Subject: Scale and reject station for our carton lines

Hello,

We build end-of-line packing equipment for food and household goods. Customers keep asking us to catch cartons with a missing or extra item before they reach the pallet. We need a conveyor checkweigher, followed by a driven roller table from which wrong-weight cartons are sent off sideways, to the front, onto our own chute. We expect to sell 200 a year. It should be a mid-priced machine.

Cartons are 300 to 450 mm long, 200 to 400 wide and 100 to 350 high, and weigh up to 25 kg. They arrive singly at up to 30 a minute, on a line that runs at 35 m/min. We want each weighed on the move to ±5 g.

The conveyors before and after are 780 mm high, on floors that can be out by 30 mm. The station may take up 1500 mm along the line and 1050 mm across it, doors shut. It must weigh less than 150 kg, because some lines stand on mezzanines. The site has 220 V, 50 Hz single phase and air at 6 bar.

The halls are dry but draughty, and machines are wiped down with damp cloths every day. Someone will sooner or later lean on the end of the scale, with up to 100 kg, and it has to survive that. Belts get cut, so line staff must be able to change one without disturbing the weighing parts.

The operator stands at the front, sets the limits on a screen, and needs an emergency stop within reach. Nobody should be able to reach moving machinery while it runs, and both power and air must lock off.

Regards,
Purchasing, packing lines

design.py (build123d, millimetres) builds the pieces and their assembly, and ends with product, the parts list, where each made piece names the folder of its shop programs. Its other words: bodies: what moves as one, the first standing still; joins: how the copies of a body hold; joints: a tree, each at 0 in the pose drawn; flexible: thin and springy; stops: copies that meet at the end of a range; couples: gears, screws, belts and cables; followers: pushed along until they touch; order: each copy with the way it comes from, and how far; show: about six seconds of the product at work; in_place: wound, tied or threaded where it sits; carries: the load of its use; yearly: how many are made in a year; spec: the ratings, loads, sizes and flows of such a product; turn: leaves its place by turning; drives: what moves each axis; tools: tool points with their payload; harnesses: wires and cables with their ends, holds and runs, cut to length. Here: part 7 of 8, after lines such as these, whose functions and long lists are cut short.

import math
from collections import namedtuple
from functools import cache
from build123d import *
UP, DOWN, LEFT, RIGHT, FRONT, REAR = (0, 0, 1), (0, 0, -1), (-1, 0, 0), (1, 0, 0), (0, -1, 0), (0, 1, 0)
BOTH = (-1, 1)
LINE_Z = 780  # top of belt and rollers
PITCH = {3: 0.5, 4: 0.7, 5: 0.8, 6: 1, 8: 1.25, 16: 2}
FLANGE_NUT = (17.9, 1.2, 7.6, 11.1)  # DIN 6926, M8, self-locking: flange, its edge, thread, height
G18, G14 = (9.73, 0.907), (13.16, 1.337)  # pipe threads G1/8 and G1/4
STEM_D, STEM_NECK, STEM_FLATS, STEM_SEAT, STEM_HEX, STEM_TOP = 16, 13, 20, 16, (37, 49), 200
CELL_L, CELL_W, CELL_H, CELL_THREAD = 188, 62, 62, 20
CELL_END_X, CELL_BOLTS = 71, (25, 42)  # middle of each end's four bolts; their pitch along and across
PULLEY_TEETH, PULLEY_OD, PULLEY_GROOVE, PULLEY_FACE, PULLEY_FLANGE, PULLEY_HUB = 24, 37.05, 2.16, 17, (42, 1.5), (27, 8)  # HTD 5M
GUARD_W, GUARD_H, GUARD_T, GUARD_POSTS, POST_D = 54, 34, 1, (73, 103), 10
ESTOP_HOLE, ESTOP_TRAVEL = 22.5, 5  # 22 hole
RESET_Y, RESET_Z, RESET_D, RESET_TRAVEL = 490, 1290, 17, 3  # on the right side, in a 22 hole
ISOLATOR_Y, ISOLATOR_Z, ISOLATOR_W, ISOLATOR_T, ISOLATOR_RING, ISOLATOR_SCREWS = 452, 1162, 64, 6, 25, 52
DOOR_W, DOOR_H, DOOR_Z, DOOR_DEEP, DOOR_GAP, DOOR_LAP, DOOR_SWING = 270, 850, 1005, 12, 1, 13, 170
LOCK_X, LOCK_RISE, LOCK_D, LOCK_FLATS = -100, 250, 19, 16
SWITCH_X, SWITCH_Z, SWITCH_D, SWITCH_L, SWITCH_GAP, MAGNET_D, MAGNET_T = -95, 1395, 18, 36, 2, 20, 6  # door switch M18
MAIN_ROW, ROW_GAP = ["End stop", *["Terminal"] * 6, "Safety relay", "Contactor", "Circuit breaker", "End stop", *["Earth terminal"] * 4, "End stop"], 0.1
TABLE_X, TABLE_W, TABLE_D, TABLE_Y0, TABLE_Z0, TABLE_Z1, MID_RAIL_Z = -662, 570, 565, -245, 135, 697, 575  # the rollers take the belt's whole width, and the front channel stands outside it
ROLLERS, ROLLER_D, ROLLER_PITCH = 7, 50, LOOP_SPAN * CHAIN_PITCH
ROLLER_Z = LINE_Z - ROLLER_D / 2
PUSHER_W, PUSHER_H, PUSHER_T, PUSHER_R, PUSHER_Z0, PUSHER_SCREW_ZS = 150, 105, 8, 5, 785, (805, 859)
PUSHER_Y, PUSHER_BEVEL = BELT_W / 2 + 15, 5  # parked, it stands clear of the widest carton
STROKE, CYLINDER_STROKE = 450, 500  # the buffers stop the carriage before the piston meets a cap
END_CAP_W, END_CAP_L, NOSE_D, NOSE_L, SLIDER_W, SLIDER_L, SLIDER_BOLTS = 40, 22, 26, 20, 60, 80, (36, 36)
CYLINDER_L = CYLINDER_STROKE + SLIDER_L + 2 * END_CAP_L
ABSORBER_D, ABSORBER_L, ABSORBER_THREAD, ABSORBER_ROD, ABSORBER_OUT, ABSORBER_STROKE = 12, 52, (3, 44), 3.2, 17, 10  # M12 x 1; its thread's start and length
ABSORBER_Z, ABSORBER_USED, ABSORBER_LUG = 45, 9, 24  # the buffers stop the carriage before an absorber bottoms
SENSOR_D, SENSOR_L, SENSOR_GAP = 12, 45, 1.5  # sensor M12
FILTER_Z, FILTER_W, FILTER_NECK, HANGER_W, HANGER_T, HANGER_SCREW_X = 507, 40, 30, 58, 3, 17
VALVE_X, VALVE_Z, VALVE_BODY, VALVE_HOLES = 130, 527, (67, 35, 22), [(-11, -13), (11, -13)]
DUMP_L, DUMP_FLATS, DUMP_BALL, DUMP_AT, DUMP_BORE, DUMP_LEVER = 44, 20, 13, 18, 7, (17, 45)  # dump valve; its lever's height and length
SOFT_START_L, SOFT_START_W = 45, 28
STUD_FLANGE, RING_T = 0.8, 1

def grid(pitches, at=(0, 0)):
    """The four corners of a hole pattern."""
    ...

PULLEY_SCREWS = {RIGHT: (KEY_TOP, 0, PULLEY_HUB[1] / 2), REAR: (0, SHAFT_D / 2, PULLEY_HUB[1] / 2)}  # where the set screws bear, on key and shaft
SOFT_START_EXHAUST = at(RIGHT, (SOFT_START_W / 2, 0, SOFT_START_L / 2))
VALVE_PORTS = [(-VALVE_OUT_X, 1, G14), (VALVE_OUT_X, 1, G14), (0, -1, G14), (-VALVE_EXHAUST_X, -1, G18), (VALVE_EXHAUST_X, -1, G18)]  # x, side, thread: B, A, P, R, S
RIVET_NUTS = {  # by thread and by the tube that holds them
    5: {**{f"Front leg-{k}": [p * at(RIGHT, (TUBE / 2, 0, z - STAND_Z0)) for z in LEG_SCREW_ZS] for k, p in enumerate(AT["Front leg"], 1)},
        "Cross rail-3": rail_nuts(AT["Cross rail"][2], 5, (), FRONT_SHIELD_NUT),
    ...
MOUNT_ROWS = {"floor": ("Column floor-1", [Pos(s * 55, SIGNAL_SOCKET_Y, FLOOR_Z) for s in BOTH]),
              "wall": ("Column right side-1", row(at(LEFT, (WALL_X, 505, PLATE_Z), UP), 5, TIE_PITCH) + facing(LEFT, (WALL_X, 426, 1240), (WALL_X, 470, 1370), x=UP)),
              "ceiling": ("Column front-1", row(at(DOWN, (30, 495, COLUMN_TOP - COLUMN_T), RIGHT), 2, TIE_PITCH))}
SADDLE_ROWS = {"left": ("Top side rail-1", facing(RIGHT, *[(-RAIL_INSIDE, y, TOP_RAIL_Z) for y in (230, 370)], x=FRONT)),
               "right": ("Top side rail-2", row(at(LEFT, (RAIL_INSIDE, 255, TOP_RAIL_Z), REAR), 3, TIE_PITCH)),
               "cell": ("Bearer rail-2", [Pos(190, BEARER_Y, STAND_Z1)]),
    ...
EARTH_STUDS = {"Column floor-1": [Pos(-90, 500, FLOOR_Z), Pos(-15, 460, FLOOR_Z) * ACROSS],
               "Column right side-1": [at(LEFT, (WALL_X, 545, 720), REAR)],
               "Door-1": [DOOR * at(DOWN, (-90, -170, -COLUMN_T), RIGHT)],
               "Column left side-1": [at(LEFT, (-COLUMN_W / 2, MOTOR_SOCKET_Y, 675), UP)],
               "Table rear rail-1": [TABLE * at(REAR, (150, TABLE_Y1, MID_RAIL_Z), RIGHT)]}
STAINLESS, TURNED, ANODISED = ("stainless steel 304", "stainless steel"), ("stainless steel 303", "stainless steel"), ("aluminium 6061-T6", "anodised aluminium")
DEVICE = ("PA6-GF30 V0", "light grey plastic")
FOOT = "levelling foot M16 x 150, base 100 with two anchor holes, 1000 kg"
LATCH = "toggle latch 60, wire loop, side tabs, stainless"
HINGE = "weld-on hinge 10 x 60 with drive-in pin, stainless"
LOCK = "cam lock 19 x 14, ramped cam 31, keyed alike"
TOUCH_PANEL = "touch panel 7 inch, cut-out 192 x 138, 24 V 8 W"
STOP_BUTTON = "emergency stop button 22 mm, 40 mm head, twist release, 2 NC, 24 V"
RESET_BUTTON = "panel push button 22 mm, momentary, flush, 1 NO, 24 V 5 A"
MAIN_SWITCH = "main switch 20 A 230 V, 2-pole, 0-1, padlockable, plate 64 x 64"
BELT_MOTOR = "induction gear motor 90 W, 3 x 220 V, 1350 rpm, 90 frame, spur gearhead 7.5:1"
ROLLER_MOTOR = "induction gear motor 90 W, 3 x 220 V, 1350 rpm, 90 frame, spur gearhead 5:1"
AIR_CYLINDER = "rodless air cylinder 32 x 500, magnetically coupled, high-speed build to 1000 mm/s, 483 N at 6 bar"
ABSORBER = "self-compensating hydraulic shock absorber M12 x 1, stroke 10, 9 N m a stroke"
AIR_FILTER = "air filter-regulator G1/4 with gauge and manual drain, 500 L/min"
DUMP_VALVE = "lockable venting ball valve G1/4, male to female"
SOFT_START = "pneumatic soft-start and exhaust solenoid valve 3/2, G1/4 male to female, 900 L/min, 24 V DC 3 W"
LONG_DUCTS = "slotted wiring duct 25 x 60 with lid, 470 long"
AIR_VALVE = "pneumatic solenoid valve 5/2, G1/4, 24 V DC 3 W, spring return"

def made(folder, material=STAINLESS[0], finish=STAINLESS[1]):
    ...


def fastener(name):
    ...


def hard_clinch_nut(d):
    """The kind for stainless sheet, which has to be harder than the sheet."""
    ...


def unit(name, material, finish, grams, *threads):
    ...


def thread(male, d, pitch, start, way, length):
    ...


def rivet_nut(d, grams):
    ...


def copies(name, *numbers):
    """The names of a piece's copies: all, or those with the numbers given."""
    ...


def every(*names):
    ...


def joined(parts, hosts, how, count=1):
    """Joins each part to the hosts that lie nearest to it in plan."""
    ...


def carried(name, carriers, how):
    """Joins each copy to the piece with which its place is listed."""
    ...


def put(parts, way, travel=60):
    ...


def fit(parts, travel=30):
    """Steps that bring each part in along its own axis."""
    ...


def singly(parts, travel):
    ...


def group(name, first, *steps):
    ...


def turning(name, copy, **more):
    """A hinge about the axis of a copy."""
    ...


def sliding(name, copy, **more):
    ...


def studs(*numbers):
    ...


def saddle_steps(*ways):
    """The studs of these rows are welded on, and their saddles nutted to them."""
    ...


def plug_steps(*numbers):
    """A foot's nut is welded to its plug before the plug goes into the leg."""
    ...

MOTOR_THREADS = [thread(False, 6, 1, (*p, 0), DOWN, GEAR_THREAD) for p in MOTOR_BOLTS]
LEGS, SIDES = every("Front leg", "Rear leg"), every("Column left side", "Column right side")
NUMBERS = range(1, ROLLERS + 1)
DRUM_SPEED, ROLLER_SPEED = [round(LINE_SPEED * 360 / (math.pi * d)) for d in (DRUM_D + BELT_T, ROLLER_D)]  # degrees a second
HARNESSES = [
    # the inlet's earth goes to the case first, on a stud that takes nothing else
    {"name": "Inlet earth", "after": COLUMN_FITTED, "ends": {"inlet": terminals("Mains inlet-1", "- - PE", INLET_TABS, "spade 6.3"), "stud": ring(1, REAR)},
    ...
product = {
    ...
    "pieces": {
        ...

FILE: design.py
        "Tube cap": made("tube_cap"),
        "Hand guard": made("hand_guard"),
        "Table leg": made("table_leg"),
        "Table low rail": made("table_low_rail"),
        "Table low end rail": made("table_low_end_rail"),
        "Table front rail": made("table_front_rail"),
        "Table rear rail": made("table_rear_rail"),
        "Table end rail": made("table_end_rail"),
        "Deck plug": made("deck_plug"),
        "Deck gusset": made("deck_gusset"),
        "Foot plug": made("foot_plug"),
        "Leg nut": fastener("ISO4032 M16"),
        "Foot base": unit(FOOT, "PA6-GF30", "#303030 plastic", 110),
        "Foot stem": unit(FOOT, *STAINLESS, 265, thread(True, 16, 2, (0, 0, STEM_HEX[1]), UP, STEM_TOP - STEM_HEX[1])),
        "Foot nut": fastener("ISO4032 M16"),
        "Rivet nut M5": rivet_nut(5, 2),
        "Rivet nut M8": rivet_nut(8, 6),
        # shields
        "Front shield": made("front_shield"),
        "Front shield screw": fastener("ISO7380 M5x12"),
        "Rear shield": made("rear_shield"),
        "Outfeed shield": made("outfeed_shield"),
        "Infeed shield": made("infeed_shield"),
        "Shield clinch nut": hard_clinch_nut(5),
        "Shield corner screw": fastener("ISO7380 M5x6"),
        "Shield screw": fastener("ISO7380 M5x12"),
        "Shield ring": unit("spacer ring 5.2 x 7 x 5, stainless", *STAINLESS, 0.68),
        "Ring screw": fastener("ISO7380 M5x16"),
        "Entry bracket": made("entry_bracket"),
        "Entry bracket screw": fastener("ISO7380 M5x10"),
        "Entry sensor": unit("photoelectric sensor 10.8 x 31 x 20, class 1 laser spot, background suppression, 500 mm, PNP 24 V", "ABS", "dark grey plastic", 13),
        # load cell and cradle
        "Cell base": made("cell_base", "mild steel S235", "zinc steel"),
        "Base washer": fastener("ISO7089 M8"),
        "Base screw": fastener("ISO4762 M8x20"),
        "Cell spacer": made("cell_spacer"),
        "Load cell": unit("load cell single point, 100 kg, 188 x 62 x 62, 2 mV/V, platform to 800 x 800", "aluminium", "anodised aluminium", 1300,
                          *[thread(False, 8, 1.25, (*p, 0), UP, CELL_THREAD) for p in grid(CELL_BOLTS, (CELL_END_X, 0))],
                          *[thread(False, 8, 1.25, (*p, CELL_H), DOWN, CELL_THREAD) for p in grid(CELL_BOLTS, (-CELL_END_X, 0))]),
        "Cell screw": fastener("ISO4762 M8x35"),
        "Stop stud": fastener("ROD M8x130"),
        "Stop stud nut": fastener("ISO4032 M8"),
        "Stop flange nut": unit("self-locking flange nut M8, DIN 6926, nylon insert, plain flange, stainless", *STAINLESS, 8.5, thread(False, 8, PITCH[8], (0, 0, 0), UP, FLANGE_NUT[3])),
        "Overload stop": fastener("ISO4017 M8x90"),
        "Overload stop nut": fastener("ISO4032 M8"),
        "Load plate": made("load_plate", *ANODISED),
        "Load plate screw": fastener("ISO4762 M8x45"),
        "Front cheek": made("front_cheek", *ANODISED),
        "Motor cheek": made("motor_cheek", *ANODISED),
        "Cradle strut": made("cradle_strut", *ANODISED),
        "Cheek screw": fastener("ISO4762 M8x25"),
        "Strut screw": fastener("ISO4762 M6x20"),
        "Guide pin": fastener("ISO2338 6x20"),
        "Latch base": unit(LATCH, *STAINLESS, 9),
        "Latch lever": unit(LATCH, *STAINLESS, 16),
        "Latch keeper": unit("catch plate for toggle latch 60, stainless", *STAINLESS, 4),
        "Latch screw": fastener("ISO7380 M4x10"),
        "Keeper screw": fastener("ISO7380 M4x10"),
        # weigh conveyor and its drive
        "Front conveyor side": made("front_conveyor_side", *ANODISED),
        "Rear conveyor side": made("rear_conveyor_side", *ANODISED),
        "Take-up block": made("take_up_block", *ANODISED),
        "Tension screw": fastener("ISO4017 M6x40"),
        "Tension nut": fastener("ISO4032 M6"),
        "Take-up washer": fastener("ISO7089 M5"),
        "Take-up screw": fastener("ISO4762 M5x20"),
        "Cross bar": made("cross_bar", *ANODISED),
        "Cross bar screw": fastener("ISO4762 M6x20"),
        "Slide bed": made("slide_bed"),
        "Bed clinch nut": hard_clinch_nut(5),
        "Bed screw": fastener("ISO4762 M5x16"),
        "Drum tube": made("drum_tube", *ANODISED),
        "Drum journal": made("drum_journal", *TURNED),
        "Drive journal": made("drive_journal", *TURNED),
        "Drum bearing inner ring": {"bought": "BEARING 6002"},  # the sealed kind, 2RS, greased for life
        "Drum bearing outer ring": {"bought": "BEARING 6002"},
        "Weigh belt": unit("endless PU conveyor belt 450 x 1445 x 2, white, low-friction polyester fabric underside for slider beds, friction 0.2", "rubber PU", "#f6f6f4 plastic", 1400),
        "Belt motor": unit(BELT_MOTOR, "aluminium", "light grey paint", 3900, *MOTOR_THREADS),
        "Belt motor shaft": unit(BELT_MOTOR, "steel C45", "steel", 52),
        "Belt motor washer": fastener("ISO7089 M6"),
        "Belt motor screw": fastener("ISO4762 M6x25"),
        "Key": unit("parallel key 4 x 4 x 20", "steel C45", "steel", 2.4),
        "Pulley": unit("timing pulley HTD 5M, 24 teeth, 15 mm belt, bore 12, keyway", "aluminium 6061", "aluminium", 59,
                       *[thread(False, 5, 0.8, tip, way, PULLEY_HUB[0] / 2 - math.hypot(*tip[:2])) for way, tip in PULLEY_SCREWS.items()]),
        "Pulley set screw": fastener("ISO4026 M5x6"),
        "Toothed belt": unit("timing belt HTD 450-5M-15, endless, 90 teeth", "rubber", "black rubber", 23),
        "Guard face": made("guard_face"),
        "Guard rim": made("guard_rim"),
        "Guard post": unit("hexagon standoff M5 x 34, male-female, stainless", *STAINLESS, 22, thread(True, 5, 0.8, (0, 0, 0), DOWN, 8), thread(False, 5, 0.8, (0, 0, GUARD_H), DOWN, 12)),
        "Guard screw": fastener("ISO7380 M5x10"),
        # column
        "Column front": made("column_front"),
        "Column left side": made("column_left_side"),
        "Column right side": made("column_right_side"),
        "Column back": made("column_back"),
        "Column floor": made("column_floor"),
        "Column washer": fastener("ISO7089 M8"),
        "Column screw": fastener("ISO4017 M8x16"),
        "Cable gland": unit("EMC cable gland M16 x 1.5 with screen contact, cable 4.5 to 8", "brass", "nickel", 26, thread(True, 16, 1.5, (0, 0, 0), DOWN, 8)),
        "Gland nut": unit("gland lock nut M16 x 1.5", "brass", "nickel", 4, thread(False, 16, 1.5, (0, 0, 0), UP, 4)),
        "Mains inlet": unit("IEC mains inlet C14 with screw flange, 10 A 250 V, tabs 6.3", "PA6", "black plastic", 12),
        "Inlet screw": fastener("ISO10642 M3x8"),
        "Inlet boot": unit("insulating boot for the back of a C14 inlet", "rubber", "black rubber", 11),
        "Live label": unit("self-adhesive warning label 40 x 25: live with the main switch off", "PVC", "#e0b020 plastic", 0.4),
        **{name: unit(f"panel socket M12, {kind}", "brass", "nickel", 21, thread(True, 16, 1.5, (0, 0, 0), DOWN, 15))
           for name, kind in (("Host socket", "A-coded, 5 pins, 60 V 4 A"), ("Signal socket", "A-coded, 8 pins, 30 V 2 A"), ("Motor socket", "S-coded, 3 pins and earth, 630 V 12 A"),
                              ("Entry socket", "A-coded, 4 pins, 60 V 4 A"))},
        **{name: unit(f"{kind} panel socket for a 22 hole, with flat sealing cap and lead", "PA6", "black plastic", 18, thread(True, 22, 1.5, (0, 0, 0), DOWN, 14))
           for name, kind in (("Ethernet socket", "RJ45"), ("USB socket", "USB-A"))},
        "Service socket nut": unit("panel nut M22 x 1.5", "PA6", "black plastic", 1.5, thread(False, 22, 1.5, (0, 0, 0), UP, 4)),
        "Door rim": made("door_rim"),
        "Door": made("door"),
        "Door seal": unit("self-adhesive EPDM foam strip 15 x 6", "foam", "black rubber", 30),
        "Hinge pin": unit(HINGE, *STAINLESS, 14),
        "Hinge knuckle": unit(HINGE, *STAINLESS, 12),
        "Lock barrel": unit(LOCK, "zinc", "chrome", 14, thread(True, LOCK_D, 1, (0, 0, 0), DOWN, 14)),
        "Lock cam": unit(LOCK, "zinc", "chrome", 20),
        "Lock nut": unit("panel nut M19 x 1", "steel", "zinc steel", 3, thread(False, LOCK_D, 1, (0, 0, 0), UP, 3)),
        "Switch tab": made("switch_tab"),
        "Door switch": unit("coded magnetic safety interlock switch M18 x 36, two channels, 24 V, with leads", "PBT-GF30", "red plastic", 20, thread(True, SWITCH_D, 1, (0, 0, 0), UP, SWITCH_L)),
        "Door switch nut": unit("sensor nut M18 x 1", "brass", "nickel", 8, thread(False, SWITCH_D, 1, (0, 0, 0), UP, 4)),
        "Door magnet": unit("coded actuating magnet 20 x 6, self-adhesive", "PBT-GF30", "red plastic", 5),
        "Touch panel": unit(TOUCH_PANEL, "ABS", "#262626 plastic", 450),
        "Touch screen": unit(TOUCH_PANEL, "glass", "#0a55f5 plastic", 80),
        "Panel clamp": unit("mounting clip with screw for touch panel", "steel", "zinc steel", 6),
        "Stop button body": unit(STOP_BUTTON, "PA6", "black plastic", 14, thread(True, 22, 1.5, (0, 0, 0), DOWN, 12)),
        "Stop button head": unit(STOP_BUTTON, "PA6", "#a01c1c plastic", 14),
        "Stop button contacts": unit(STOP_BUTTON, "PA6", "grey plastic", 28),
        "Stop button nut": unit(STOP_BUTTON, "PA6", "grey plastic", 4, thread(False, 22, 1.5, (0, 0, 0), UP, 6)),
        "Stop button legend": unit("yellow legend disc 60 for a 22 mm emergency stop", "ABS", "#e0b020 plastic", 3),
        "Reset button body": unit(RESET_BUTTON, *STAINLESS, 29, thread(True, 22, 1, (0, 0, 0), DOWN, 16)),
        "Reset button": unit(RESET_BUTTON, "aluminium", "#1f55b4 paint", 5),
        "Reset button nut": unit("panel nut M22 x 1", "brass", "nickel", 5, thread(False, 22, 1, (0, 0, 0), UP, 3.5)),
        "Isolator plate": unit(MAIN_SWITCH, "PA6", "#dc9a1e plastic", 35),
        "Isolator knob": unit(MAIN_SWITCH, "PA6", "#8c1414 plastic", 25),
        "Isolator switch": unit(MAIN_SWITCH, "PA6-GF30 V0", "grey plastic", 130, *[thread(False, 4, 0.7, (*p, 0), DOWN, 10) for p in grid((ISOLATOR_SCREWS, ISOLATOR_SCREWS))]),
        "Isolator screw": fastener("ISO7380 M4x16"),
        "Warning label": unit("self-adhesive warning label 84 x 58", "PVC", "#dfe2ea plastic", 2),
        "Plate stud": unit("weld stud M6 x 20, stainless", *STAINLESS, 4, thread(True, 6, 1, (0, 0, 1), UP, 19)),
        "Plate spacer": unit("spacer sleeve 8 x 14 x 10", "aluminium", "aluminium", 3),
        "Plate nut": fastener("ISO4032 M6"),
        "Gear plate": made("gear_plate", "galvanised steel DX51D", "zinc steel"),
        "Main DIN rail": unit("DIN rail 35 x 7.5, 186 long", "steel", "zinc steel", 62),
        "Supply DIN rail": unit("DIN rail 35 x 7.5, 48 long", "steel", "zinc steel", 16),
        "Circuit breaker": unit("circuit breaker 2-pole C6 230 V", *DEVICE, 200),
        "Contactor": unit("contactor 3-pole 9 A with mirror contact, coil 24 V DC", *DEVICE, 230),
        "Safety relay": unit("safety relay 24 V DC, two channels, monitored manual reset, 22.5 wide", "PA6-GF30 V0", "yellow plastic", 170),
        "Terminal": unit("snap-on feed-through terminal 2.5 mm2, 24 A", *DEVICE, 7.3),
        "Earth terminal": unit("snap-on earth terminal 2.5 mm2, with a foot that earths the rail", DEVICE[0], "#7fae2a plastic", 10),
        "End stop": unit("snap-on end stop for a 35 rail, 8 wide", *DEVICE, 8),
        "Terminal bridge": unit("plug-in bridge for rail terminals, 3-pole, 24 A", "copper", "red plastic", 2),
        "Power supply": unit("rail power supply 230 V to 24 V 2.5 A 60 W", *DEVICE, 300),
        "Signal duct": unit(LONG_DUCTS, "PVC", "grey plastic", 85),
        "Power duct": unit(LONG_DUCTS, "PVC", "grey plastic", 85),
        "Long duct lid": unit(LONG_DUCTS, "PVC", "grey plastic", 28),
        "Cross duct": unit("slotted wiring duct 25 x 60 with lid, 188 long", "PVC", "grey plastic", 35),
        "Cross duct lid": unit("slotted wiring duct 25 x 60 with lid, 188 long", "PVC", "grey plastic", 11),
        "Inverter": unit("frequency inverter 0.2 kW, 230 V, 1.6 A, 72 x 143 x 122", "PC-ABS V0", "dark grey plastic", 800),
        "Gear screw": fastener("ISO7380 M4x8"),
        "Gear clinch nut": fastener("CLINCH M4"),
        "Board standoff": {"bought": "STANDOFF M3x10"},
        "Controller board": made("controller_board", "FR4", "green plastic"),
        "Board screw": fastener("ISO7380 M3x6"),
        # reject table
        "Front panel": made("front_panel"),
        "End panel": made("end_panel"),
        "Rear panel": made("rear_panel"),
        "Panel screw": fastener("ISO7380 M5x12"),
        "Front deck channel": made("front_deck_channel"),
        "Rear deck channel": made("rear_deck_channel"),
        "Front deck washer": unit("thick washer DIN6340 M8, 23 x 4, stainless", *STAINLESS, 11.4),
        "Rear deck washer": fastener("ISO7089 M8"),
        "Deck bolt": fastener("ISO4017 M8x16"),
        "Chain cover": made("chain_cover"),
        "Drive cover": made("drive_cover"),
        "Cover screw": fastener("ISO7380 M5x8"),
        "Cover clinch nut": hard_clinch_nut(5),
        "Finger guard": made("finger_guard", "PETG", "clear"),
        "Finger guard screw": fastener("ISO7380 M4x8"),
        "Trough clinch nut": hard_clinch_nut(4),
        "Roller tube": made("roller_tube"),
        "Roller cap": made("roller_cap", "acetal (POM)", "light grey plastic"),
        "Sprocket head": made("sprocket_head", "acetal (POM)", "black plastic"),
        "Roller pin": {**unit("slotted spring pin ISO 8752 3 x 10, heavy duty, 6.32 kN", "spring steel", "oiled spring steel", 0.33), "flexible": True},
        "Roller axle": made("roller_axle", *ANODISED),
        "Axle sleeve": made("axle_sleeve", *TURNED),
        "Roller bearing inner ring": {"bought": "BEARING 6001"},  # the sealed kind, 2RS, greased for life
        "Roller bearing outer ring": {"bought": "BEARING 6001"},
        "Axle screw": fastener("ISO7380 M8x16"),
        "Roller chain": unit("roller chain 08B-1, simplex, 28 pitches", "steel", "blackened steel", 245),
        "Motor chain": unit("roller chain 08B-1, simplex, 34 pitches", "steel", "blackened steel", 298),
        "Motor mount": made("motor_mount"),
        "Mount washer": fastener("ISO7089 M8"),
        "Mount screw": fastener("ISO4762 M8x20"),
        "Table motor": unit(ROLLER_MOTOR, "aluminium", "light grey paint", 3900, *MOTOR_THREADS),
        "Table motor shaft": unit(ROLLER_MOTOR, "steel C45", "steel", 52),
        "Table motor washer": fastener("ISO7089 M6"),
        "Table motor screw": fastener("ISO4017 M6x16"),
        "Motor sprocket": made("motor_sprocket", "steel C45", "blackened steel"),
        "Sprocket set screw": fastener("ISO4026 M5x12"),
        # pusher and air
        "Pusher tray": made("pusher_tray"),
        "Tray washer": fastener("ISO7089 M8"),
        "Tray screw": fastener("ISO7380 M8x20"),
        "Pusher end plate": made("pusher_end_plate", *ANODISED),
        "End plate screw": fastener("ISO7380 M6x12"),
        "Guide rod": made("guide_rod", "hardened shaft steel", "chrome"),
        "Rod screw": fastener("ISO4762 M8x20"),
        "Buffer": unit("polyurethane buffer sleeve 34 x 28, tight on a rod of 16, 90 Shore A", "rubber PU", "#c8862c plastic", 24),
        "Absorber body": unit(ABSORBER, "steel", "blackened steel", 31, thread(True, ABSORBER_D, 1, (0, 0, -ABSORBER_THREAD[0]), DOWN, ABSORBER_THREAD[1])),
        "Absorber rod": unit(ABSORBER, "steel", "chrome", 3.5),
        "Absorber nut": unit("lock nut M12 x 1", "steel", "blackened steel", 4, thread(False, ABSORBER_D, 1, (0, 0, 0), UP, 4)),
        "Cylinder barrel": unit(AIR_CYLINDER, *STAINLESS, 760,
                                thread(True, NOSE_D, 1.5, (0, 0, 0), DOWN, NOSE_L),  # the rear nose takes no nut
                                *[thread(False, *G18, (0, END_CAP_W / 2, z), FRONT, 9) for z in (END_CAP_L / 2, CYLINDER_L - END_CAP_L / 2)]),
        "Cylinder slider": unit(AIR_CYLINDER, "aluminium", "anodised aluminium", 950, *[thread(False, 6, 1, (x, SLIDER_W / 2, z), FRONT, 11) for x, z in grid(SLIDER_BOLTS)]),
        "Cylinder nut": unit("cylinder nut M26 x 1.5", "steel", "zinc steel", 22, thread(False, NOSE_D, 1.5, (0, 0, 0), UP, 8)),
        "Throttle": unit("one-way flow control elbow G1/8, push-in 8, meter-out", "brass", "nickel", 24, thread(True, *G18, (0, 0, 0), DOWN, 7)),
        "Carriage": made("carriage", *ANODISED),
        "Slider screw": fastener("ISO4762 M6x8"),
        "Target bolt": fastener("ISO4017 M6x10"),
        "Ball bush": unit("linear ball bush 16 x 28 x 37, with a wiper seal at both ends, 774 N", "bearing steel", "ground steel", 69),
        "Bush circlip": unit("bore circlip DIN 472 28 x 1.2, groove 29.4 x 1.3", "spring steel", "blackened spring steel", 1.8),
        "Grease ring": made("grease_ring", "acetal (POM)", "white plastic"),
        "Grease nipple": unit("cone-head grease nipple M6 x 1, straight, 7 across flats", "zinc steel", "zinc steel", 3.1, thread(True, 6, 1, (0, 0, 0), DOWN, 5.5)),
        "Pusher upright": made("pusher_upright"),
        "Upright screw": fastener("ISO4762 M6x20"),
        "Pusher plate": made("pusher_plate", "acetal (POM)", "white plastic"),
        "Pusher screw": fastener("ISO10642 M5x16"),
        "Pusher hood": made("pusher_hood"),
        "Hood screw": fastener("ISO7380 M5x10"),
        "Stroke sensor": unit("inductive sensor M12 x 45, flush, 4 mm on steel, PNP 24 V", "brass", "nickel", 25, thread(True, SENSOR_D, 1, (0, 0, 0), UP, SENSOR_L)),
        "Sensor nut": unit("sensor nut M12 x 1", "brass", "nickel", 4, thread(False, SENSOR_D, 1, (0, 0, 0), UP, 4)),
        "Filter hanger": made("filter_hanger"),
        "Filter regulator": unit(AIR_FILTER, "aluminium", "dark grey paint", 200, thread(True, FILTER_NECK, 1.5, (0, 0, FILTER_W / 2), UP, 12),
                                 *[thread(False, *G14, (s * FILTER_W / 2, 0, 0), (-s, 0, 0), 13) for s in BOTH]),
        "Filter bowl": unit(AIR_FILTER, "PC", "#d4d4d8 plastic", 18),
        "Filter drain": unit(AIR_FILTER, "brass", "nickel", 8),
        "Filter nut": unit("ring nut M30 x 1.5", "PA6", "black plastic", 3, thread(False, FILTER_NECK, 1.5, (0, 0, 0), UP, 6)),
        "Valve plate": made("valve_plate"),
        "Valve body": unit(AIR_VALVE, "aluminium", "aluminium", 110, *[thread(False, *size, (x, s * VALVE_BODY[1] / 2, VALVE_BODY[2] / 2), (0, -s, 0), 10) for x, s, size in VALVE_PORTS]),
        "Valve coil": unit(AIR_VALVE, "PA6", "black plastic", 95),
        "Valve screw": fastener("ISO4762 M4x30"),
        "Valve plate clinch nut": hard_clinch_nut(4),
        "Air fitting": unit("straight fitting G1/4, push-in 8", "brass", "nickel", 17, thread(True, *G14, (0, 0, 0), DOWN, 7)),
        "Air elbow": unit("swivel elbow G1/4, push-in 8", "brass", "nickel", 22, thread(True, *G14, (0, 0, 0), DOWN, 7)),
        "Silencer": unit("sintered exhaust silencer G1/8", "brass", "brass", 8, thread(True, *G18, (0, 0, 0), DOWN, 7)),
        "Sensor arm": made("sensor_arm"),
        "Carton sensor": unit("photoelectric sensor 10.8 x 31 x 20, background suppression, 150 mm, PNP 24 V", "ABS", "dark grey plastic", 13),
        "Carton sensor screw": fastener("ISO4762 M3x16"),
        "Bracket screw": fastener("ISO7380 M5x12"),
        "Dump valve": unit(DUMP_VALVE, "brass", "nickel", 95, thread(True, *G14, (0, 0, 0), DOWN, 9), thread(False, *G14, (0, 0, DUMP_L), DOWN, 13)),
        "Dump lever": unit(DUMP_VALVE, "steel", "red paint", 18),
        "Soft-start valve": unit(SOFT_START, "aluminium", "anodised aluminium", 90, thread(True, *G14, (0, 0, 0), DOWN, 9), thread(False, *G14, (0, 0, SOFT_START_L), DOWN, 13),
                                 thread(False, *G18, tuple(SOFT_START_EXHAUST.position), LEFT, 9)),
        "Soft-start coil": unit(SOFT_START, "PA6", "black plastic", 95),
        # what holds and earths the wiring
        "Sensor box": unit("passive distribution box, six M8 ports, M12 trunk plug, 24 V 2 A", "PBT-GF30", "black plastic", 90),
        "Sensor box screw": fastener("ISO4762 M4x20"),
        "Tray clinch nut": hard_clinch_nut(4),
        "Tie mount": unit("self-adhesive cable tie mount 19 x 19", "PA6", "black plastic", 0.8),
        "Tie saddle": unit("screw-on cable tie mount 22 x 10, hole M4", "PA6", "black plastic", 0.6),
        "Saddle stud": unit("weld stud M4 x 10, stainless", *STAINLESS, 1, thread(True, 4, PITCH[4], (0, 0, STUD_FLANGE), UP, 9)),
        "Saddle nut": fastener("ISO4032 M4"),
        "Earth stud": unit("weld stud M6 x 20, stainless", *STAINLESS, 4, thread(True, 6, 1, (0, 0, STUD_FLANGE), UP, 19)),
        "Earth base nut": fastener("ISO4032 M6"),
        "Earth nut": fastener("ISO4032 M6"),
    },
    "bodies": {
        # both stands are anchored to the floor through the holes in their feet, which takes the pusher's reaction and keeps the 12 between deck and conveyor; the anchors are the site's
        "frame": [],  # weigher and table stand apart, each on its own feet, and belts and chains run; here they count as one body
        "belt motor": ["Belt motor shaft-1", "Key-1", "Pulley-1", *copies("Pulley set screw", 1, 2)],
        "drive drum": ["Drum tube-1", "Drum journal-1", "Drive journal-1", "Key-2", "Pulley-2", *copies("Pulley set screw", 3, 4), *copies("Drum bearing inner ring", 1, 2)],
        "idle drum": ["Drum tube-2", *copies("Drum journal", 2, 3), *copies("Drum bearing inner ring", 3, 4)],
        "table motor": ["Table motor shaft-1", "Key-3", "Motor sprocket-1", "Sprocket set screw-1"],
        **{f"roller {k}": [f"Roller tube-{k}", f"Roller cap-{k}", f"Sprocket head-{k}", f"Roller pin-{k}", *copies("Roller bearing outer ring", k, k + ROLLERS)] for k in NUMBERS},
        # the slider floats under the carriage with 0.5 of play; here they move as one
        "pusher": every("Cylinder slider", "Slider screw", "Carriage", "Target bolt", "Ball bush", "Bush circlip", "Grease ring", "Grease nipple", "Pusher upright", "Upright screw", "Pusher plate", "Pusher screw"),
        "door": every("Door", "Door seal", "Door magnet", "Lock barrel", "Lock nut") + copies("Hinge knuckle", 3, 4) + [*studs(4), "Earth nut-4"],
        "lower lock": ["Lock cam-1"],
        "upper lock": ["Lock cam-2"],
        "stop button": ["Stop button head-1"],
        "reset button": ["Reset button-1"],
        "front absorber": ["Absorber rod-1"],
        "rear absorber": ["Absorber rod-2"],
        "isolator": ["Isolator knob-1"],
        "dump valve": ["Dump lever-1"],
    },
    "joins": [
        # Medium threadlocker goes on the set screws and on the screws of motors, conveyor, roller axles and pusher; they count as plain threads
        # The stands, the column, the hinges and the belt guard are TIG welded; the studs are stud welded
        *joined(copies("Stop post"), copies("Top side rail"), "weld"),
        *joined(copies("Stop plug"), copies("Stop post"), "weld"),
        *joined(copies("Column pad"), copies("Column stub"), "weld"),
        *joined(copies("Cell pad"), copies("Bearer rail"), "weld"),
        *joined(copies("Deck gusset"), copies("Table leg"), "weld"),
        *joined(every("Column pad", "Column stub"), ["Cross rail-4"], "weld"),
        *joined(copies("Leg nut"), copies("Foot plug"), "weld"),
        *joined(every("Foot plug", "Deck plug", "Tube cap"), LEGS + every("Column stub", "Table leg"), "weld"),
        *joined(every("Cross rail", "Low side rail", "Top side rail"), LEGS, "weld", 2),
        *joined(copies("Bearer rail"), copies("Top side rail"), "weld", 2),
        *joined(copies("Hand guard"), every("Front leg", "Top side rail"), "weld", 4),
        *joined(every("Table low rail", "Table low end rail", "Table front rail", "Table rear rail", "Table end rail"), copies("Table leg"), "weld", 2),
        *joined(every("Column front", "Column back", "Column floor"), SIDES, "weld", 2),

        *joined(["Column floor-1"], every("Column front", "Column back"), "weld", 2),
        *joined(every("Column back", "Plate stud"), ["Column front-1"], "weld"),
        *joined(copies("Hinge knuckle", 1, 2), ["Column back-1"], "weld"),
        *joined(copies("Hinge knuckle", 3, 4), ["Door-1"], "weld"),
        *joined(every("Door rim", "Switch tab"), ["Column back-1"], "weld"),
        ["Guard rim-1", "Guard face-1", "weld"],
        *carried("Earth stud", EARTH_STUDS.items(), "weld"), *carried("Saddle stud", SADDLE_ROWS.values(), "weld"),
        *carried("Rivet nut M5", RIVET_NUTS[5].items(), "crimp"), *carried("Rivet nut M8", RIVET_NUTS[8].items(), "crimp"),
        *joined(copies("Shield clinch nut"), every("Outfeed shield", "Infeed shield"), "press"),
        *joined(copies("Bed clinch nut"), ["Slide bed-1"], "press"),
        *joined(every("Cover clinch nut", "Trough clinch nut"), ["Rear deck channel-1"], "press"),
        *joined(copies("Tray clinch nut"), ["Pusher tray-1"], "press"),
        *joined(copies("Valve plate clinch nut"), ["Valve plate-1"], "press"),
        *joined(every("Board standoff", "Gear clinch nut"), ["Gear plate-1"], "press"),
        *[[pin, knuckle, "press"] for pin, knuckle in zip(copies("Hinge pin"), copies("Hinge knuckle"))],
        *joined(copies("Guide pin"), every("Front cheek", "Motor cheek"), "press"),
        *joined(every("Drum journal", "Drive journal"), copies("Drum tube"), "press"),
        *joined(copies("Drum bearing inner ring"), every("Drum journal", "Drive journal"), "press"),
        *joined(every("Roller cap", "Sprocket head", "Roller pin"), copies("Roller tube"), "press"),
        *joined(copies("Roller pin"), copies("Sprocket head"), "press"),
        *joined(copies("Roller bearing outer ring"), every("Roller cap", "Sprocket head"), "press"),
        *joined(copies("Bush circlip"), ["Carriage-1"], "snap"),
        *joined(copies("Buffer"), copies("Guide rod"), "press"),
        *joined(copies("Panel clamp"), ["Touch panel-1"], "clamp"),
        *joined(every(*dict.fromkeys(MAIN_ROW)), ["Main DIN rail-1"], "snap"),
        *joined(copies("Terminal bridge"), copies("Terminal"), "press"),
        ["Power supply-1", "Supply DIN rail-1", "snap"],
        ["Touch screen-1", "Touch panel-1", "glue"],
        *joined(every("Door seal", "Door magnet"), ["Door-1"], "glue"),
        *carried("Tie mount", MOUNT_ROWS.values(), "glue"),
        ["Warning label-1", "Column front-1", "glue"],
        ["Live label-1", "Column floor-1", "glue"],
        ["Inlet boot-1", "Mains inlet-1", "press"],
    ],
    "joints": [
        # Drawn as set, with no joint: the feet (65 down, 45 up), the belt's take-up, both motors' slots, the overload and lift stops,
        # the toggle latches, the breaker's toggle, the regulator's knob and the needles of throttles and soft start
        turning("belt motor", "Belt motor shaft-1"),
        turning("drive drum", "Drum tube-1"),
        turning("idle drum", "Drum tube-2"),
        turning("table motor", "Table motor shaft-1"),
        *[turning(f"roller {k}", f"Roller tube-{k}") for k in NUMBERS],
        sliding("pusher", "Carriage-1", axis=list(FRONT), range=[0, STROKE]),
        sliding("front absorber", "Absorber rod-1", range=[-ABSORBER_STROKE, 0]),
        sliding("rear absorber", "Absorber rod-2", range=[ABSORBER_USED - ABSORBER_STROKE, ABSORBER_USED]),
        # To change the belt: front shield, with its one screw, and belt guard off, both latches open, the conveyor tilted off its pins and slid toward its motor, which frees the toothed belt
        turning("door", "Hinge pin-1", axis=list(DOWN), range=[0, DOOR_SWING], after={"lower lock": 90, "upper lock": 90}, holds_by="hand"),
        turning("lower lock", "Lock cam-1", on="door", range=[0, 90], holds_by=["Lock cam-1", "Lock barrel-1"]),
        turning("upper lock", "Lock cam-2", on="door", range=[0, 90], holds_by=["Lock cam-2", "Lock barrel-2"]),
        # the stop button latches when pressed and is twisted to let go; only its stroke is a joint
        sliding("stop button", "Stop button head-1", axis=list(REAR), range=[0, ESTOP_TRAVEL], holds_by=["Stop button head-1", "Stop button body-1"]),
        sliding("reset button", "Reset button-1", axis=list(LEFT), range=[0, RESET_TRAVEL], holds_by="hand"),
        turning("isolator", "Isolator knob-1", range=[0, 90], holds_by=["Isolator knob-1", "Isolator switch-1"]),
        turning("dump valve", "Dump lever-1", range=[0, 90], holds_by=["Dump lever-1", "Dump valve-1"]),
    ],
    "stops": [
        {"joint": "pusher", "at": 0, "between": ["Carriage-1", "Buffer-3"]},
        {"joint": "pusher", "at": STROKE, "between": ["Carriage-1", "Buffer-1"]},
        {"joint": "stop button", "at": ESTOP_TRAVEL, "between": ["Stop button head-1", "Stop button body-1"]},
        {"joint": "reset button", "at": RESET_TRAVEL, "between": ["Reset button-1", "Reset button body-1"]},
    ],
    "followers": [{"joint": f"{name} absorber", "between": [rod, "Carriage-1"], "toward": 1} for name, rod in zip(("front", "rear"), copies("Absorber rod"))],
    "couples": [
        {"follows": "drive drum", "drive": "belt motor", "between": ["Pulley-2", "Pulley-1"], "belt": "Toothed belt-1"},
        {"follows": "idle drum", "drive": "drive drum", "between": ["Drum tube-2", "Drum tube-1"], "belt": "Weigh belt-1"},
        {"follows": "roller 1", "drive": "table motor", "between": ["Sprocket head-1", "Motor sprocket-1"], "belt": "Motor chain-1"},
        *[{"follows": f"roller {k + 1}", "drive": f"roller {k}", "between": copies("Sprocket head", k + 1, k), "belt": f"Roller chain-{k}"} for k in NUMBERS[:-1]],
    ],
    "drives": [
        # 90 W at 1350 rpm x 7.5 x 0.81 and x 5 x 0.81, with 140% for starting; 40 m/min takes 52 and 47 Hz; bore 32 at 5 and at 6 bar
        {"joint": "belt motor", "by": ["Belt motor-1", "Belt motor shaft-1"], "rated": 3.85, "peak": 5.4, "speed": DRUM_SPEED, "brake": False},
        {"joint": "table motor", "by": ["Table motor-1", "Table motor shaft-1"], "rated": 2.55, "peak": 3.6, "speed": ROLLER_SPEED, "brake": False},
        # the pusher is out and back in about 1.1 s of the 1.5 between cartons, and brings 6 N m to an absorber
        {"joint": "pusher", "by": ["Cylinder barrel-1", "Cylinder slider-1"], "rated": 400, "peak": 480, "speed": 900, "brake": False},
    ],
    "tools": [
        {"on": "Slide bed-1", "at": [0, 0, LINE_Z], "payload_kg": 30},
        {"on": "Roller tube-4", "at": [TABLE_X, 0, ROLLER_Z], "payload_kg": 30},
        {"on": "Pusher plate-1", "at": [TABLE_X, PUSHER_Y, PUSHER_Z0 + PUSHER_H / 2], "payload_kg": 30},  # the carton is pushed over the rollers, not carried
    ],
    "carries": [{"on": ["Slide bed-1"], "newtons": 300}, {"on": copies("Roller tube", 3, 4, 5), "newtons": 300}],
    # Circuits
    #   mains 220 V 50 Hz, 3.1 A at most, behind a 6 A breaker: inlet C14, mains loom; the detachable cord is not part of the machine
    #   24 V DC, 1.45 A of the supply's 2.5: controller board, touch panel, safety relay, contactor coil and both air valves, by the control loom
    #   stop button and door switch: two NC channels in series to the safety relay, by the control loom; it cuts both inverters and vents the cylinder
    #   reset button: in the relay's loop S33-S34; a reset moves nothing, as the controller runs the inverters and lets in the air only on a start from the touch panel
    #   belt motor, 3 x 220 V 0.6 A: inverter 1, belt motor cable through gland 1
    #   table motor, 3 x 220 V 0.6 A: inverter 2, table motor lead, motor socket, table motor cable
    #   each inverter's electronic overload relay is set to its motor's 0.6 A; the controller reads a trip on the inverter bus, and stops belt and rollers together
    #   valve coil 24 V 0.13 A, two stroke sensors, carton sensor: controller J2, table signal lead, signal socket, table signal cable, sensor box
    #   soft-start coil 24 V 0.13 A: controller J1.4 and safety relay 33-34 in series, and from there the same way
    #   entry sensor, which opens the weighing and sees a second carton run on: controller J8, entry lead, entry socket, entry sensor cable
    #   load cell, 5 V 15 mA: controller J6, load cell cable through gland 2
    #   earth: inlet to its own stud in the column; from other studs to the door, the table and the rail terminals; from these to the supply, the touch panel, the inverters and their motors
    #   the column loses its 30 W through its walls, and has no fan
    "harnesses": HARNESSES,
    "order": [
        # the weigher's stand
        {"put": ["Front leg-1"]},
        put(["Low side rail-1", "Top side rail-1"], REAR), put("Rear leg-1", REAR),
        put(every("Cross rail", "Bearer rail", "Hand guard"), RIGHT), put(["Front leg-2", "Rear leg-2"], RIGHT), put(["Low side rail-2", "Top side rail-2"], RIGHT),
        put(copies("Column stub"), REAR), *fit(copies("Tube cap")), *plug_steps(1, 2, 3, 4), put(every("Column pad", "Cell pad", "Stop post"), UP), *fit(copies("Stop plug")),
        *saddle_steps("left", "right", "cell", "cross", "stub"),
        # the table's stand
        group("table stand", "Table leg-1", put(["Table low end rail-1", "Table end rail-1"], REAR), put("Table leg-2", REAR),
              put(every("Table low rail", "Table front rail", "Table rear rail"), RIGHT), put(copies("Table leg", 3, 4), RIGHT), put(["Table low end rail-2", "Table end rail-2"], RIGHT),
              *fit(copies("Deck plug")), put("Deck gusset-1", LEFT), put("Deck gusset-2", RIGHT), *plug_steps(5, 6, 7, 8), *singly(studs(6), 25), *saddle_steps("leg", "rail", "end")),
        put("@table stand", LEFT),
        *fit(every("Rivet nut M5", "Rivet nut M8"), 20),
